Panel beaters keep asking us for a holder for the flexible files they use on solder, filler and bare panels. Roofs, wings and door skins all curve differently. They want one adjustable two-handed holder that can set the file flat, hollow or bellied in the middle of a job. I'd like at least 10 mm of bow at mid-length each way, set with bare fingers (1.5 N m at most), and it has to stay put while they file. Count on 150 N of push from one hand and 100 N of downward pressure from the other.

It must take the standard file: 350 x 35 mm, 4.5 mm over the teeth, with two 6.5 mm holes 320 to 325 mm apart. The holes are countersunk on both faces for M5 screws, 90 degrees, 10.7 mm wide at the tooth tips. No screw may touch the panel. People work right up to mouldings and pillars, so nothing may be wider than the file or stick out more than 10 mm past its ends. Keep it under 0.6 kg without the file, because it gets used for hours. One file goes in the box, packed beside the holder, and the holder must hang together as one tool with no file on it. It will live in a damp workshop full of filler dust.

We expect to sell 10,000 a year, and it should cost us no more than about 25 euros to make, file included. We're a small foundry with a machine shop. Our pressure die machine can't take walls over 7 mm, and we have no cutters for file teeth.

The designer's answer:

**What bending the file asks for**

The file is the spring. Bent evenly between screws 322 mm apart, a 10 mm bow needs its ends to turn 8 × 10 / 322 = 0.25 rad relative to each other, about 7 degrees each. The holder must apply that turn in both directions, hold it, and carry the push and the pressure as well.

**Bending from the ends**

One option is a stiff bridge over the file with a screw at mid-length. It can push the file down, but to pull it hollow it must grip the file in the middle, where a standard file has no hole. Fixed curved soles give one curve each. So I bend the file from its two holes. Each handle is screwed to one end and carries an arm, and an adjustable link joins the two arms. Shortening the link bellies the file; lengthening it hollows the file.

The link pins sit 45 mm above the front seat. At 30 mm the link force would rise by half and the fingers would have only about 20 mm under the link. At 60 mm the same bow needs 15 mm of link travel instead of 11, and the rear pin comes closer to the fingers on the grip. At 45 mm there is about 35 mm of finger room.

**A link that turns in the fingers**

A single M8 screw with a swivel changes the link by 1.25 mm a turn, so 11 mm takes nine turns, and the swivel needs a thrust collar. A turnbuckle with a right-hand and a left-hand thread gives 2.5 mm a turn and needs no collar. Its two eye screws cannot turn, because their flat eyes, 4 mm thick, sit in 4.4 mm slits in the arms.

Six turns each way give 15 mm of link travel. That is 15 / 45 × 322 / 8 = 13 mm of bow as a first sum. Allowing for the tilt of the arms, it is about 12 mm hollow and 15 mm bellied. At the longest setting, with file holes 322 mm apart, the shorter engagement is still 12 mm, over 10 mm of it full thread. With holes 325 mm apart it is 1.5 mm less.

I estimate 380 N in the link at full belly. With dry-side friction of 0.15, the barrel then needs 380 × 2 × 3.6 mm × tan 13° = 0.63 N m. The lead angle is 3.2 degrees. Even greased, the friction angle is about 6.6 degrees, so the threads lock themselves.

They still have play. Near flat and up to about 9 mm of belly, a full push can outweigh the file's pull on the link and take that play up. With free threads and 0.2 mm of play in each eye, the bow would float by about 0.5 mm. So each eye screw carries a lock nut, which the fingers tighten against the barrel, and each eye is reamed to 4.1 mm for its 4 mm pin. At 0.4 N m a nut presses on the barrel with 400 / (3.6 × tan 13° + 0.15 × 5.5) = 240 N. The eyes leave 2 × 0.1 × 322 / (8 × 45) = 0.18 mm of float, less than a tenth of a turn of the barrel makes. The price is that both nuts must be loosened at every adjustment.

**Holding together without a file**

With no file fitted, the handles would dangle from the link pins. A stainless spring strip, 354 x 20 x 0.76 mm, joins them under the same two screws. At full belly the radius is about 860 mm, so the strip sees 195,000 × 0.38 / 860 = 86 MPa, which is little for spring steel.

The strip lies 2.6 mm from the middle of the file. When both bend, it must therefore slip 2.6 × 0.37 = 1 mm. If both screws clamped it, it would fight the file. So the rear screw clamps strip and file together against a pad. At the front, the strip narrows to 11 mm and slides in a groove 11.4 mm wide and 1.2 mm deep, and the file bears on lands about 7 mm wide on either side. A groove for the full 20 mm would let the screw bend the hard file across a 20.4 mm gap, and a cracked file can cut. This one is little wider than the 10.7 mm countersink. Slots in the strip take the 320 to 325 mm hole spacings.

**Two handles, two jobs**

The rear hand pushes, so it gets a pistol grip. The grip leans forward over the file, which keeps it inside the file's length. The front hand presses, so it gets a round knob, 33 mm across to stay inside the 35 mm file. The knob's centre is 7.5 mm inboard of the screw and above the seat, so pressing does not tip the handle.

The push acts about 65 mm above the rear seat. If the link took all of that moment it would carry 150 × 65 / 44 = 220 N. At full belly the push relieves the link. In the hollow it adds, but there the bow is smaller, so I size the arms and link for 380 + 220 = 600 N. In the front arm that gives about 600 × 35 / 340 mm³ = 62 MPa, against roughly 90 MPa yield for A356 as cast. The smallest section of an eye, about 20 mm², sees 30 MPa.

**Castings our shop can pour**

Milling the handles from solid would start with about 1.4 kg of aluminium for 0.35 kg of parts, and the cost aim rules that out. Cast iron would bring the handles alone to nearly 1 kg. Pressure die casting is out at our 7 mm wall limit: the knob is thick and cannot be cored thin through its neck, and the pin bosses are 14 and 16 mm across.

At 10,000 a year, gravity dies pay. Both handles are A356, parted on their middle plane, with 2 degrees of draft and 3 on the grip. The grip panel is a 5 mm web, which a gravity die fills, with 3 mm studs for hold. Knob and forks are chilled so that the metal freezes toward a riser on the seat. Facing the seat removes the riser's stub and 1 mm of stock. Then the fork is slit, the pin hole drilled and the M5 hole tapped, and the front seat gets its groove. Paint covers the rest.

**Turned, headed and stamped pieces**

The barrel is 5/8 inch hexagon bar in 6061-T6, 85 mm long, turned, tapped from both ends and anodised. The flats give the fingers their hold, and a bead marks the left-hand end. The lock nuts are 6 mm slices of the same bar, one tapped right-hand and one left-hand. The eye screws are cold-headed C10C steel with rolled threads and zinc plating. Their 7.1 mm shank rolls to the middle of the thread tolerance and leaves room for both coatings. The strip is stamped in one stroke from hard stock, so it needs no heat treatment.

**Bought parts**

We cannot cut file teeth, so the file is bought: nine curved teeth to the inch on both faces, so a worn one can be turned over. Also bought are two 4 x 24 mm spring pins and two M5 x 16 countersunk screws. With the file fitted, the screws engage at least 10.6 mm of thread, over two diameters in aluminium.

**Order of assembly**

Grease the eye screws, run a lock nut onto each, and run the screws into the barrel. Pin the right-hand eye into the front handle and the left-hand eye into the rear one. Lay the strip on the seats with its narrow end in the front groove, turn the barrel until it lies flat, drive both screws and tighten the lock nuts. Pack the file beside the holder.

**Check against the brief**

- Standard file, holes 320 to 325 mm apart: met. At 325 mm the slots leave just the 1 mm needed for slip, so the strip must be centred before the rear screw is tightened.
- Bow of 10 mm each way: met, 12 mm at the weaker end.
- Finger torque of 1.5 N m: 0.63 N m estimated at full belly; to be tested.
- Stays where set: met by calculation with both lock nuts tight. The threads lock at any bow, and the play left in the eyes lets it float by at most 0.18 mm, near flat and up to about 9 mm of belly. Whether nuts tightened by bare fingers stay tight while filing is to be tested.
- Push and pressure: the front arm and eyes hold 600 N by calculation. Pressure on a belly that touches only at mid-length also loads the link, which that sum leaves out. It adds at most about 100 × 154 / 45 = 340 N to the 380 N of full belly. At that 720 N the front arm sees 74 MPa and an eye 36 MPa, below yield, but the 380 N is an estimate. The rear arm's stress has still to be worked out. Such pressure, the rear casting and the file are to be tested.
- Screws clear of the panel: met, 0.35 mm below the tips of a new file. Wear reduces this, so a file must be turned over or replaced before its teeth have lost that much.
- Width and ends: met. The knob is 33 mm wide. The strip stands 2 mm past each end when centred, and under 7 mm when pushed to the end of its slots.
- Mass under 0.6 kg: met by calculation. Castings of 0.35 kg and 0.13 kg of link, lock nuts, strip, pins and screws make about 0.48 kg.
- One tool without a file: met once the screws are back in. During a file change the strip is loose.
- Damp and dust: to be tested. Cut aluminium faces are bare, the pins are only blackened, and grease holds dust. Blackening won't keep rust off for long, so the pins must become stainless.
- 10,000 a year: the processes suit it; the casting rate is to be tested.
- 25 euros: not costed. Prices for the file, castings and other pieces must still be added up. Gravity dies, stock hexagon, a one-stroke strip and a bought file serve it.

Three weak spots remain. Nothing stops the barrel being unscrewed outward, only the rising force, and a link that lets go or a file that snaps can injure a hand. The barrel needs a stop that catches an eye screw while the rear one, which is engaged less than the front one, still has at least 10 mm in the barrel; how to fit it after the screws are run in has to be worked out. The front screw still clamps the hard file over a groove, if a narrow one, so it must not be overtightened. As a cracked file can cut, the screw's tightening must be tested, also without the file, when its cone bears on the edges of the strip's slot and could spread the narrowed end. The file's teeth also bed into the lands, so that screw needs retightening after the first setting.

The model that follows does not have the barrel's stop yet. The stop and the test of the front screw hold up its release, because both protect hands.

design.py (build123d, millimetres) builds the pieces and their assembly, and ends with product, the parts list, where each made piece names the folder of its shop programs. Its other words: bodies: what moves as one, the first standing still; joins: how the copies of a body hold; joints: a tree, each at 0 in the pose drawn; flexible: thin and springy; loops: pins that close a linkage; order: each copy with the way it comes from, and how far; show: about six seconds of the product at work; stands: false if it is held, hung or bolted down; beside: lies by the product; flexes: a piece that bends as the hinge; yearly: how many are made in a year; spec: the ratings, loads, sizes and flows of such a product.

FILE: design.py
from math import acos, atan2, ceil, copysign, degrees, radians, tan

from build123d import *


# Blade, bought: the standard flexible body file, with 9 curved teeth to the inch
BLADE_L, BLADE_W = 350, 35
BLADE_T = 4.5  # over the teeth of both faces
SCREW_SPAN, BLADE_HOLE, BLADE_SINK = 322, 6.5, 10.7  # sinks a DIN 965 M5 head below the tooth tips
TOOTH_PITCH, TOOTH_R, TOOTH_ARC = 2.75, 35, 66
RAKE, RELIEF, GULLET_R = 3, 25, 0.5  # sharp edges, and round gullets 1 deep that leave a core of 2.5
TEETH = ceil(BLADE_L / TOOTH_PITCH) + 2

# Backing strip; its slots take blades with holes 320 to 325 apart
STRIP_L, STRIP_W, STRIP_T = 354, 20, 0.76
TONGUE_L, TONGUE_W = 57, 11  # its narrow front end, little wider than the sinks of the blade
SLOT_SPAN, SLOT_TRAVEL, SLOT_W = 314, 13, 5.5
# The rear screw clamps blade and strip. The front one clamps the blade on the lands beside a groove in the seat,
# and the strip slides in that groove, 1 each way, as the blade bows
GROOVE_W, GROOVE_DEPTH = TONGUE_W + 0.4, 1.2  # play is left when the teeth have bedded into the lands

# Bought: countersunk screws DIN 965 M5 x 16, spring pins ISO 8752 4 x 24
SCREW_D, SCREW_PITCH, HEAD_D, HEAD_H = 5, 0.8, 9.2, 2.5
SCREW_L, RECESS_D, RECESS_W = 16, 4.8, 1
PIN_D, PIN_WALL = 4, 0.8
PIN_L, PIN_SLIT = 24, 0.6
PIN_TIGHT = 0.04  # drawn squeezed in its hole; a free pin is 0.4 to 0.6 over

# Both handles. The origin is on the screw, level with the front seat; outlines are corners (x, y, radius) on the parting plane
SOLE_W, FORK_W, RIB_W, PIN_Y = 26, 14, 9, 45
FORK_GAP, FORK_DEPTH = 4.4, 14
BOSS_RING_D, BOSS_RING_H, PIN_MOUTH = 8, 0.3, 4.8
DRAFT, EDGE_R, RIB_EDGE_R, BLEND, THROAT_R = 2, 1, 2, 1, 1.5
SEAT_STOCK = 1  # faced off the casting
TAP_DEPTH, DRILL_DEPTH = 17, 19.5

# Front handle
FRONT_PIN, FRONT_BOSS_D, FRONT_BOSS_ARC, FRONT_FORK_ANGLE = (73, PIN_Y), 14, 250, 50
FRONT_SOLE = [(47.5, 4.5, 62), (-14.5, 7, 2), (-14.5, 1, 2), (-5, -SEAT_STOCK, 20), (56, -SEAT_STOCK, 70)]
FRONT_RIB = [(10, 3, 0), (43, 3, 55), (63, 24, 0), (57, 31, 0), (37, 14, 55), (10, 14, 0)]
FRONT_FORK = [(51, 28.5, 1.5), (58.5, 19, 0), (68, 29, 40), (76, 44, 0), (69.5, 49, 0), (60, 37.5, 50)]
STEM = [(-12, 3, 0), (34, 3, 0), (40, 8, 0), (15, 16.5, 10), (15.5, 38, 0), (-0.5, 38, 0), (0, 23, 7), (-11, 21.5, 0)]
STEM_W, STEM_TAPER, STEM_EDGE_R, NOSE_R = 21, 5, 7, 2
KNOB_X, KNOB_Y, KNOB_D, KNOB_H = 7.5, 45, 33, 23
KNOB_BLEND, RIB_BLEND, STEM_BLEND = 6, 4, 2

# Rear handle
REAR_PIN, REAR_BOSS_D, REAR_BOSS_ARC, REAR_FORK_ANGLE = (-95.5, PIN_Y), 16, -255, 150
REAR_SOLE = [(-82, 17, 44), (-48.5, 11.5, 1.5), (-45, 16, 4), (13.5, 20.5, 2.5), (13.5, 7.5, 2), (-26, 3, 170), (-94.5, 9.5, 45)]
REAR_RIB = [(-83, 20, 0), (-61, 10, 0), (-29, 10, 0), (-29, 22, 2.5), (-44, 19.5, 50), (-80, 28.5, 0)]
REAR_FORK = [(-98, 43, 0), (-93, 27, 25), (-80.5, 17, 0), (-73.5, 29, 1.5), (-83, 33.5, 20), (-91, 46, 0)]
# A pad as wide as the strip fills the gap under the heel, so that the rear screw draws up tight
SEAT_Y = GROOVE_DEPTH  # level with the floor of the front groove
SEAT = [(-15, SEAT_Y - SEAT_STOCK, 2), (9, SEAT_Y - SEAT_STOCK, 2), (9, 10, 0), (-16, 10, 0)]
GRIP = [(11, 8, 4), (6, 59, 88), (-40, 95.5, 14), (-40, 113.5, 4), (-60, 103.5, 100), (-80.5, 89, 4),
        (-51, 63.5, 150), (-28, 38.5, 22), (-35, 18.5, 11), (-43, 14.5, 4), (-43, 7, 4)]
GRIP_W, GRIP_DRAFT, GRIP_EDGE_R = 23.5, 3, 2.5
PANEL_MOUTH = [(6, 18, 2), (1.5, 57, 84), (-44, 93.5, 18), (-44, 107.5, 2), (-59, 99.5, 96), (-74, 88.5, 2),
               (-48.5, 66.5, 150), (-23.5, 39.5, 26), (-32.5, 14, 2)]
PANEL_FLOOR = [(2.5, 27.5, 2), (-2, 56.5, 68), (-46.5, 92.5, 14), (-46.5, 103.5, 2), (-58, 97.5, 94), (-71, 88.5, 2),
               (-47, 68, 150), (-22, 41, 24), (-26, 24.5, 2)]
WEB_T = 5  # thick enough for a gravity die to fill
STUD, STUD_PITCH, STUD_H, STUD_TAPER = 3, 4, 0.8, 15
WAFFLE_AT, WAFFLE_ANGLE, WAFFLE_ROWS = (-27, 66.5), -42, 29

# Turnbuckle, M8 right and left hand. An eye screw's origin is its eye, the barrel's its front end
ROD_D, ROD_PITCH, SHANK_END = 8, 1.25, 16  # the thread starts near the eye, to leave room for the lock nut
SHANK_D = 7.1  # rolls to the middle of class 6g, which leaves room for zinc and anodising in the 6H barrel
ROD_L, TIP_CHAMFER = 56, 1
EYE_W, EYE_T, EYE_L, EYE_NECK, EYE_SIDE_R = 9.5, 4, 12, 13, 20
EYE_END_R, EYE_HOLE = 4, 4.1  # reamed, a close fit on the pin
BARREL_L, BARREL_AF = 85, 15.875  # 5/8 inch hexagon bar
BARREL_END_D, TAPER_ANGLE, TAPER_L = 12.5, 9, 20
BEAD_D, BEAD_L, BEAD_FLANK, BEAD_R = 15.5, 4, 1, 1  # the bead marks the left-hand end
BARREL_BORE, BARREL_MOUTH, BARREL_THREAD_L = 6.8, 8.4, 36
NUT_L, NUT_EDGE = 6, 0.5  # lock nuts, cut from the barrel's bar
TURNS = 6  # each way from flat: 15 of link travel, 15 of belly or 12 of hollow

# Places
MID = KNOB_D / 2
FRONT, REAR = Location((-SCREW_SPAN / 2, 0, MID)), Location((SCREW_SPAN / 2, 0, MID))
FRONT_EYE, REAR_EYE = FRONT * Pos(FRONT_PIN), REAR * Pos(REAR_PIN)
STRIP = Location((0, SEAT_Y, MID), (90, 0, 0))
BARREL_X, BARREL_TURN = -56, 15
BLADE_AT, BLADE_TURN = (-2, -54.5), 0.6
HEAD_OUT = STRIP_T + HEAD_H - (SLOT_W - SCREW_D) / 2  # without the blade, the cone bears on the edges of the slot


def outline(corners, z=0):
    """A closed outline of straights and tangent arcs."""
    with BuildSketch(Plane.XY.offset(z)) as sketch:
        with BuildLine():
            FilletPolyline([c[:2] for c in corners], radius=[c[2] for c in corners], close=True)
        make_face()
    return sketch.sketch


def sole_outline(corners, pin, boss_d, boss_arc):
    """Sole and arm: the underside runs on a tangent into the boss of the pin."""
    reach = Vector(corners[-1][:2]) - Vector(pin)
    start = degrees(atan2(reach.Y, reach.X) + copysign(acos(boss_d / 2 / reach.length), boss_arc))
    with BuildSketch() as sketch:
        with BuildLine():
            boss = CenterArc(pin, boss_d / 2, start, boss_arc)
            throat = boss @ 1 + (boss % 1) * 2 * THROAT_R
            FilletPolyline(boss @ 1, throat, *[c[:2] for c in corners], boss @ 0, radius=[THROAT_R] + [c[2] for c in corners])
        make_face()
    return sketch.sketch


def cast_pad(sketch, width, edge_r=EDGE_R, angle=DRAFT):
    """The half of a cast feature above the parting plane, drafted and rounded."""
    with BuildPart() as pad:
        extrude(sketch, width / 2, dir=(0, 0, 1))
        draft(pad.faces().sort_by(Axis.Z)[1:-1], Plane.XY, angle)
        fillet(pad.edges().group_by(Axis.Z)[-1], edge_r)
    return pad.part


def seams(part):
    """The inside corners that the last feature of a half casting has made."""
    return part.edges(Select.NEW).filter_by(lambda edge: edge.center().Z > 0.01)


def front_casting():
    with BuildPart() as stem:
        # Nose and neck, fully rounded and narrowing toward the knob
        extrude(outline(STEM), SOLE_W / 2, dir=(0, 0, 1))
        draft(stem.faces().sort_by(Axis.Z)[1:-1], Plane.XY, DRAFT)
        split(bisect_by=Plane.XY.offset(STEM_W / 2).rotated((-STEM_TAPER, 0, 0)), keep=Keep.BOTTOM)
        fillet(stem.faces().sort_by(Axis.Z)[-1].edges().sort_by(Axis.Y)[2:-1], STEM_EDGE_R)
        fillet(stem.edges().filter_by(GeomType.ELLIPSE).sort_by_distance(STEM[-1][:2])[0], NOSE_R)
        # Knob
        with BuildSketch(Plane((KNOB_X, KNOB_Y, 0))):
            with BuildLine():
                arc = EllipticalCenterArc((0, 0), KNOB_D / 2, KNOB_H / 2, -90, arc_size=180)
                Line(arc @ 1, arc @ 0)
            make_face()
        revolve(axis=Axis((KNOB_X, 0, 0), (0, -1, 0)), revolution_arc=180)
        fillet(seams(stem), KNOB_BLEND)
    with BuildPart() as part:
        add(cast_pad(sole_outline(FRONT_SOLE, FRONT_PIN, FRONT_BOSS_D, FRONT_BOSS_ARC), SOLE_W))
        add(cast_pad(outline(FRONT_RIB), RIB_W, RIB_EDGE_R))
        fillet(seams(part), RIB_BLEND)
        add(cast_pad(outline(FRONT_FORK), FORK_W))
        fillet(seams(part), BLEND)
        add(stem.part)
        fillet(seams(part), STEM_BLEND)
        with Locations((*FRONT_PIN, SOLE_W / 2)):
            Hole(BOSS_RING_D / 2, BOSS_RING_H)
        mirror(about=Plane.XY)  # the far side
    return part.part


def rear_casting():
    floor = outline(PANEL_FLOOR, WEB_T / 2)
    waffle = Location((*WAFFLE_AT, WEB_T / 2), WAFFLE_ANGLE) * GridLocations(STUD_PITCH, STUD_PITCH, WAFFLE_ROWS, WAFFLE_ROWS)
    with BuildPart() as grip:
        add(cast_pad(outline(GRIP), GRIP_W, GRIP_EDGE_R, GRIP_DRAFT))
        # Sunk panel with its waffle of square studs
        loft([floor, outline(PANEL_MOUTH, GRIP_W / 2)], ruled=True, mode=Mode.SUBTRACT)
        fillet(grip.faces().filter_by(Plane.XY).sort_by(Axis.Z)[1].edges(), BLEND)
        with BuildSketch(*[stud for stud in waffle if floor.distance_to(stud.position) < STUD / 2]):
            Rectangle(STUD, STUD)
        extrude(amount=STUD_H, taper=STUD_TAPER)
    with BuildPart() as part:
        add(cast_pad(sole_outline(REAR_SOLE, REAR_PIN, REAR_BOSS_D, REAR_BOSS_ARC), SOLE_W))
        add(cast_pad(outline(REAR_RIB), RIB_W, RIB_EDGE_R))
        fillet(seams(part), BLEND)
        add(cast_pad(outline(REAR_FORK), FORK_W))
        fillet(seams(part), BLEND)
        add(cast_pad(outline(SEAT), STRIP_W))
        fillet(seams(part), BLEND)
        with Locations((*REAR_PIN, SOLE_W / 2)):
            Hole(BOSS_RING_D / 2, BOSS_RING_H)
        add(grip.part)
        mirror(about=Plane.XY)  # the far side
    return part.part


def machined(casting, pin, fork_angle, seat_y=0):
    """A handle: seat faced, fork slit, pin hole drilled, screw hole tapped M5."""
    with BuildPart() as part:
        add(casting)
        split(bisect_by=Plane.ZX.offset(seat_y))
        with Locations(Location(pin, fork_angle)):
            Box(2 * FORK_DEPTH, 4 * FORK_DEPTH, FORK_GAP, mode=Mode.SUBTRACT)
        with Locations((*pin, SOLE_W / 2 - BOSS_RING_H)):
            CounterSinkHole(PIN_D / 2, PIN_MOUTH / 2, SOLE_W, 90)
        with Locations(Plane.XZ.offset(-seat_y)):
            CounterBoreHole((SCREW_D - SCREW_PITCH) / 2, SCREW_D / 2, TAP_DEPTH, DRILL_DEPTH)
    return part.part


def make_front_handle():
    with BuildPart() as part:
        add(machined(front_casting(), FRONT_PIN, FRONT_FORK_ANGLE))
        Box(STRIP_L, 2 * GROOVE_DEPTH, GROOVE_W, mode=Mode.SUBTRACT)  # the strip's groove
    return part.part


def make_rear_handle():
    return machined(rear_casting(), REAR_PIN, REAR_FORK_ANGLE, SEAT_Y)


def eye_screw_profile(thread_d):
    """Half the lengthwise section, with the thread at the given diameter."""
    eye, shank, thread, tip = EYE_W / 2, SHANK_D / 2, thread_d / 2, ROD_D / 2 - TIP_CHAMFER
    return outline([(-eye, 0, 0), (-eye, eye, EYE_END_R), (EYE_L - eye, eye, EYE_SIDE_R), (EYE_NECK, shank, 0),
                    (SHANK_END - ROD_PITCH / 2, shank, 0), (SHANK_END, thread, 0),
                    (ROD_L - thread + tip, thread, 0), (ROD_L, tip, 0), (ROD_L, 0, 0)])


def make_eye_screw(thread_d=ROD_D):
    with BuildPart() as part:
        revolve(eye_screw_profile(thread_d), Axis.X)
        with Locations(*[(0, 0, side * (EYE_T + EYE_W) / 2) for side in (-1, 1)]):
            Box(2 * EYE_L, EYE_W, EYE_W, mode=Mode.SUBTRACT)  # the flats end in a step, not a slope
        Hole(EYE_HOLE / 2)
    return part.part


def barrel_profile():
    """Half the turned outline: two tapers that run out of the hexagon, and the bead."""
    end, bead, slope = BARREL_END_D / 2, BEAD_D / 2, tan(radians(TAPER_ANGLE))
    shoulder = end + TAPER_L * slope
    return outline([(0, 0, 0), (0, end, BEAD_R), (TAPER_L, shoulder, 0), (BARREL_L - TAPER_L, shoulder, 0),
                    (BARREL_L - BEAD_L, end + BEAD_L * slope, 0), (BARREL_L - BEAD_L + BEAD_FLANK, bead, BEAD_R),
                    (BARREL_L, bead, BEAD_R), (BARREL_L, 0, 0)])


def make_barrel():
    with BuildPart() as part:
        with BuildSketch(Plane.YZ):
            RegularPolygon(BARREL_AF / 2, 6, major_radius=False)
            Circle(BARREL_BORE / 2, mode=Mode.SUBTRACT)
        extrude(amount=BARREL_L)
        revolve(barrel_profile(), Axis.X, mode=Mode.INTERSECT)
        with Locations(-Plane.YZ, Plane.YZ.offset(BARREL_L)):
            CounterSinkHole(ROD_D / 2, BARREL_MOUTH / 2, BARREL_THREAD_L, 90)
    return part.part


def make_lock_nut():
    with BuildPart() as part:
        with BuildSketch(Plane.YZ):
            RegularPolygon(BARREL_AF / 2, 6, major_radius=False)
            Circle(ROD_D / 2, mode=Mode.SUBTRACT)
        extrude(amount=NUT_L)
        chamfer(part.edges().filter_by(GeomType.LINE).filter_by(Axis.X, reverse=True), NUT_EDGE)
    return part.part


def make_backing_strip():
    with BuildPart() as part:
        with BuildSketch():
            with Locations((TONGUE_L / 2, 0)):
                SlotOverall(STRIP_L - TONGUE_L, STRIP_W)
            with Locations((-STRIP_L / 4, 0)):
                SlotOverall(STRIP_L / 2, TONGUE_W)  # the narrow front end, run on into the wide part
            with GridLocations(SLOT_SPAN, 0, 2, 1):
                SlotCenterToCenter(SLOT_TRAVEL, SLOT_W, mode=Mode.SUBTRACT)
        extrude(amount=STRIP_T)
    return part.part


def make_blade():
    tip, arc = BLADE_T / 2, CenterArc((-TOOTH_R, 0), TOOTH_R, -TOOTH_ARC / 2, TOOTH_ARC)
    vee = TOOTH_PITCH / (1 / tan(radians(RELIEF)) - tan(radians(RAKE)))
    gullet = outline([(0, tip, 0), (-vee * tan(radians(RAKE)), tip - vee, GULLET_R), (TOOTH_PITCH, tip, 0)])
    staggered = Pos(TOOTH_PITCH / 2, 0) * gullet.mirror(Plane.XZ)  # on the second face
    with BuildPart() as part:
        with BuildSketch(Plane(arc @ 0, (1, 0, 0), (0, -1, 0))):
            Rectangle((TEETH + 4) * TOOTH_PITCH, BLADE_T)
            with GridLocations(TOOTH_PITCH, 0, TEETH, 1):
                add([gullet, staggered], mode=Mode.SUBTRACT)
        sweep(path=arc, normal=(0, 1, 0))
        Box(BLADE_L, BLADE_W, 2 * BLADE_T, mode=Mode.INTERSECT)
        with Locations(Plane.XY.offset(tip), -Plane.XY.offset(-tip)), GridLocations(SCREW_SPAN, 0, 2, 1):
            CounterSinkHole(BLADE_HOLE / 2, BLADE_SINK / 2, tip, 90)
    return part.part


def make_spring_pin():
    with BuildPart() as part:
        Cylinder((PIN_D + PIN_TIGHT) / 2, PIN_L)
        chamfer(part.edges().filter_by(GeomType.CIRCLE), PIN_WALL / 2)
        Hole(PIN_D / 2 - PIN_WALL)
        with Locations((0, -PIN_D / 2)):
            Box(PIN_SLIT, PIN_D, PIN_L, mode=Mode.SUBTRACT)
    return part.part


def make_blade_screw():
    head, shank = HEAD_D / 2, SCREW_D / 2
    with BuildPart() as part:
        with BuildSketch(Plane.XZ):
            Polygon((0, 0), (0, -SCREW_L), (shank, -SCREW_L), (shank, -HEAD_H), (head, head - shank - HEAD_H), (head, 0), align=None)
        revolve(axis=Axis.Z)
        chamfer(part.edges().sort_by(Axis.Z)[0], SCREW_PITCH / 2)
        with BuildSketch(Plane.XZ, Plane.YZ):  # cross recess
            RegularPolygon(RECESS_D / 2, 4)
        extrude(amount=RECESS_W / 2, both=True, mode=Mode.SUBTRACT)
    return part.part


if __name__ == "__main__":
    eye_screw, spring_pin, blade_screw = make_eye_screw(), make_spring_pin(), make_blade_screw()
    lock_nut = make_lock_nut()
    assembly = Compound(children=[
        FRONT * make_front_handle(),  # Front handle-1
        REAR * make_rear_handle(),  # Rear handle-1
        Location((BARREL_X, PIN_Y, MID), (BARREL_TURN, 0, 0)) * make_barrel(),  # Barrel-1
        FRONT_EYE * eye_screw,  # Right-hand eye screw-1
        REAR_EYE * Rot(Z=180) * eye_screw,  # Left-hand eye screw-1
        # The lock nuts are drawn loose, run back to the ends of their threads
        FRONT_EYE * Pos(X=SHANK_END) * lock_nut,  # Right-hand lock nut-1
        REAR_EYE * Rot(Z=180) * Pos(X=SHANK_END) * lock_nut,  # Left-hand lock nut-1
        *[place * spring_pin for place in (FRONT_EYE, REAR_EYE)],  # Spring pin
        STRIP * make_backing_strip(),  # Backing strip-1
        *[STRIP * Pos(end * SCREW_SPAN / 2, 0, HEAD_OUT) * blade_screw for end in (-1, 1)],  # Blade screw
        Location((*BLADE_AT, BLADE_T / 2), BLADE_TURN) * make_blade(),  # Blade-1
    ])

EYE_THREAD = {"male": True, "d": ROD_D, "pitch": ROD_PITCH, "from": [SHANK_END, 0, 0], "to": [ROD_L, 0, 0]}
BARREL_THREAD = {"male": False, "d": ROD_D, "pitch": ROD_PITCH}

product = {
    "name": "Adjustable body file holder",
    "yearly": 10000,
    "pieces": {
        "Front handle": {"folder": "front_handle", "material": "aluminium A356", "finish": "#8f989d paint"},
        "Rear handle": {"folder": "rear_handle", "material": "aluminium A356", "finish": "#8f989d paint"},
        "Barrel": {"folder": "barrel", "material": "aluminium 6061-T6", "finish": "aluminium", "threads": [
            {**BARREL_THREAD, "from": [0, 0, 0], "to": [BARREL_THREAD_L, 0, 0]},
            {**BARREL_THREAD, "from": [BARREL_L, 0, 0], "to": [BARREL_L - BARREL_THREAD_L, 0, 0], "left": True}]},
        "Right-hand eye screw": {"folder": "eye_screw_right", "material": "cold-heading steel C10C", "finish": "zinc steel",
                                 "threads": [EYE_THREAD]},
        "Left-hand eye screw": {"folder": "eye_screw_left", "material": "cold-heading steel C10C", "finish": "zinc steel",
                                "threads": [{**EYE_THREAD, "left": True}]},
        "Right-hand lock nut": {"folder": "lock_nut_right", "material": "aluminium 6061-T6", "finish": "aluminium",
                                "threads": [{**BARREL_THREAD, "from": [0, 0, 0], "to": [NUT_L, 0, 0]}]},
        "Left-hand lock nut": {"folder": "lock_nut_left", "material": "aluminium 6061-T6", "finish": "aluminium",
                               "threads": [{**BARREL_THREAD, "from": [0, 0, 0], "to": [NUT_L, 0, 0], "left": True}]},
        "Backing strip": {"folder": "backing_strip", "material": "stainless spring steel 301", "finish": "stainless steel",
                          "flexible": True},
        "Blade": {"bought": "flexible body file blade 350 x 35, 9 milled curved teeth an inch on both faces, 60 HRC",
                  "material": "tool steel", "finish": "#6b6c67 steel", "grams": 315},
        "Spring pin": {"bought": "ISO 8752 slotted spring pin 4 x 24", "material": "spring steel", "finish": "blackened steel",
                       "grams": 1.4},
        "Blade screw": {"bought": "DIN 965 countersunk screw M5 x 16, class 8.8", "material": "steel",
                        "finish": "zinc steel", "grams": 2.5,
                        "threads": [{"male": True, "d": SCREW_D, "pitch": SCREW_PITCH, "from": [0, 0, -HEAD_H], "to": [0, 0, -SCREW_L]}]},
    },
    "bodies": {
        "rear eye": ["Left-hand eye screw-1"],
        "barrel": ["Barrel-1"],
        "front nut": ["Right-hand lock nut-1"],
        "rear nut": ["Left-hand lock nut-1"],
        "front eye": ["Right-hand eye screw-1"],
        # The strip is fast to the rear handle; while the blade is off, the front screw clamps it too
        "rear": ["Rear handle-1", "Spring pin-2", "Blade screw-2", "Backing strip-1"],
        "front": ["Front handle-1", "Spring pin-1", "Blade screw-1"],
    },
    "joins": [["Spring pin-1", "Front handle-1", "press"], ["Spring pin-2", "Rear handle-1", "press"]],

    "joints": [
        # Both threads are greased and still lock themselves, so the barrel keeps the bow that it sets
        # Working ranges; inward the front lock nut meets the end of its thread two turns later, and outward nothing stops
        # the barrel unscrewing
        {"name": "barrel", "type": "screw", "on": "rear eye", "moves": "barrel", "at": [BARREL_X + BARREL_L, PIN_Y, MID],
         "axis": [1, 0, 0], "pitch": -ROD_PITCH, "range": [-360 * TURNS, 360 * TURNS]},
        {"name": "front thread", "type": "screw", "on": "barrel", "moves": "front eye", "at": [BARREL_X, PIN_Y, MID],
         "axis": [1, 0, 0], "pitch": ROD_PITCH, "range": [-360 * TURNS, 360 * TURNS]},
        # Loose, each lock nut has at least this turn free at any bow; to lock, it runs on until it bears on the barrel
        {"name": "front lock", "type": "screw", "on": "front eye", "moves": "front nut",
         "at": (FRONT_EYE * Pos(X=SHANK_END)).position, "axis": [1, 0, 0], "pitch": ROD_PITCH, "range": [0, 360]},
        {"name": "rear lock", "type": "screw", "on": "rear eye", "moves": "rear nut",
         "at": (REAR_EYE * Pos(X=-SHANK_END)).position, "axis": [1, 0, 0], "pitch": -ROD_PITCH, "range": [0, 360]},
        {"name": "rear pivot", "type": "hinge", "on": "rear eye", "moves": "rear", "at": REAR_EYE.position, "axis": [0, 0, 1],
         "range": [-13.5, 10]},
        # The strip bends in an even arc from seat to seat
        {"name": "bow", "type": "hinge", "on": "rear", "moves": "front", "at": (STRIP * Pos(Z=STRIP_T / 2)).position,
         "axis": [0, 0, 1], "range": [-17.5, 24], "flexes": "Backing strip-1"},
    ],
    # The front pin closes the loop; it bears in both cheeks of its fork
    "loops": [{"between": ["front eye", "front"], "at": (FRONT_EYE * Pos(Z=side * EYE_T / 2)).position, "axis": [0, 0, 1]}
              for side in (-1, 1)],
    "order": [
        {"put": ["Barrel-1"]},
        {"put": ["Right-hand lock nut-1"], "from": [-1, 0, 0], "travel": 30},
        {"put": ["Right-hand eye screw-1"], "from": [-1, 0, 0], "travel": 45},
        {"put": ["Left-hand lock nut-1"], "from": [1, 0, 0], "travel": 30},
        {"put": ["Left-hand eye screw-1"], "from": [1, 0, 0], "travel": 45},
        {"put": ["Front handle-1"], "from": [-1, 0, 0], "travel": 20},
        {"put": ["Spring pin-1"], "from": [0, 0, 1], "travel": 30},
        {"put": ["Rear handle-1"], "from": [1, 0, 0], "travel": 20},
        {"put": ["Spring pin-2"], "from": [0, 0, 1], "travel": 30},
        {"put": ["Backing strip-1"], "from": [0, -1, 0], "travel": 10},
        {"put": ["Blade screw-1", "Blade screw-2"], "from": [0, -1, 0], "travel": 20},
        {"put": ["Blade-1"], "from": [0, 0, 1], "travel": 10},
    ],
    "show": [{"move": {"barrel": -1440}, "seconds": 1.5}, {"move": {"barrel": 1440}, "seconds": 3},
             {"move": {"barrel": 0}, "seconds": 1.5}],
    "stands": False,  # held in both hands
    "beside": ["Blade-1"],  # for use, the same two screws hold it under the strip, the crowns of its teeth toward the knob
    "spec": {"size": [STRIP_L, None, None],
             "work": [{"drive": "barrel", "by": "hand", "out": "bow", "travel": 28}],  # degrees, for 10 of bow each way
             "loads": [{"joint": "barrel", "newton_metres": 1.5},
                       {"on": "Rear handle-1", "newtons": 150, "way": [-1, 0, 0], "at": (REAR * Pos(WAFFLE_AT)).position},
                       {"on": "Front handle-1", "newtons": 100, "way": [0, -1, 0], "at": (FRONT * Pos(KNOB_X, KNOB_Y)).position}]},
}
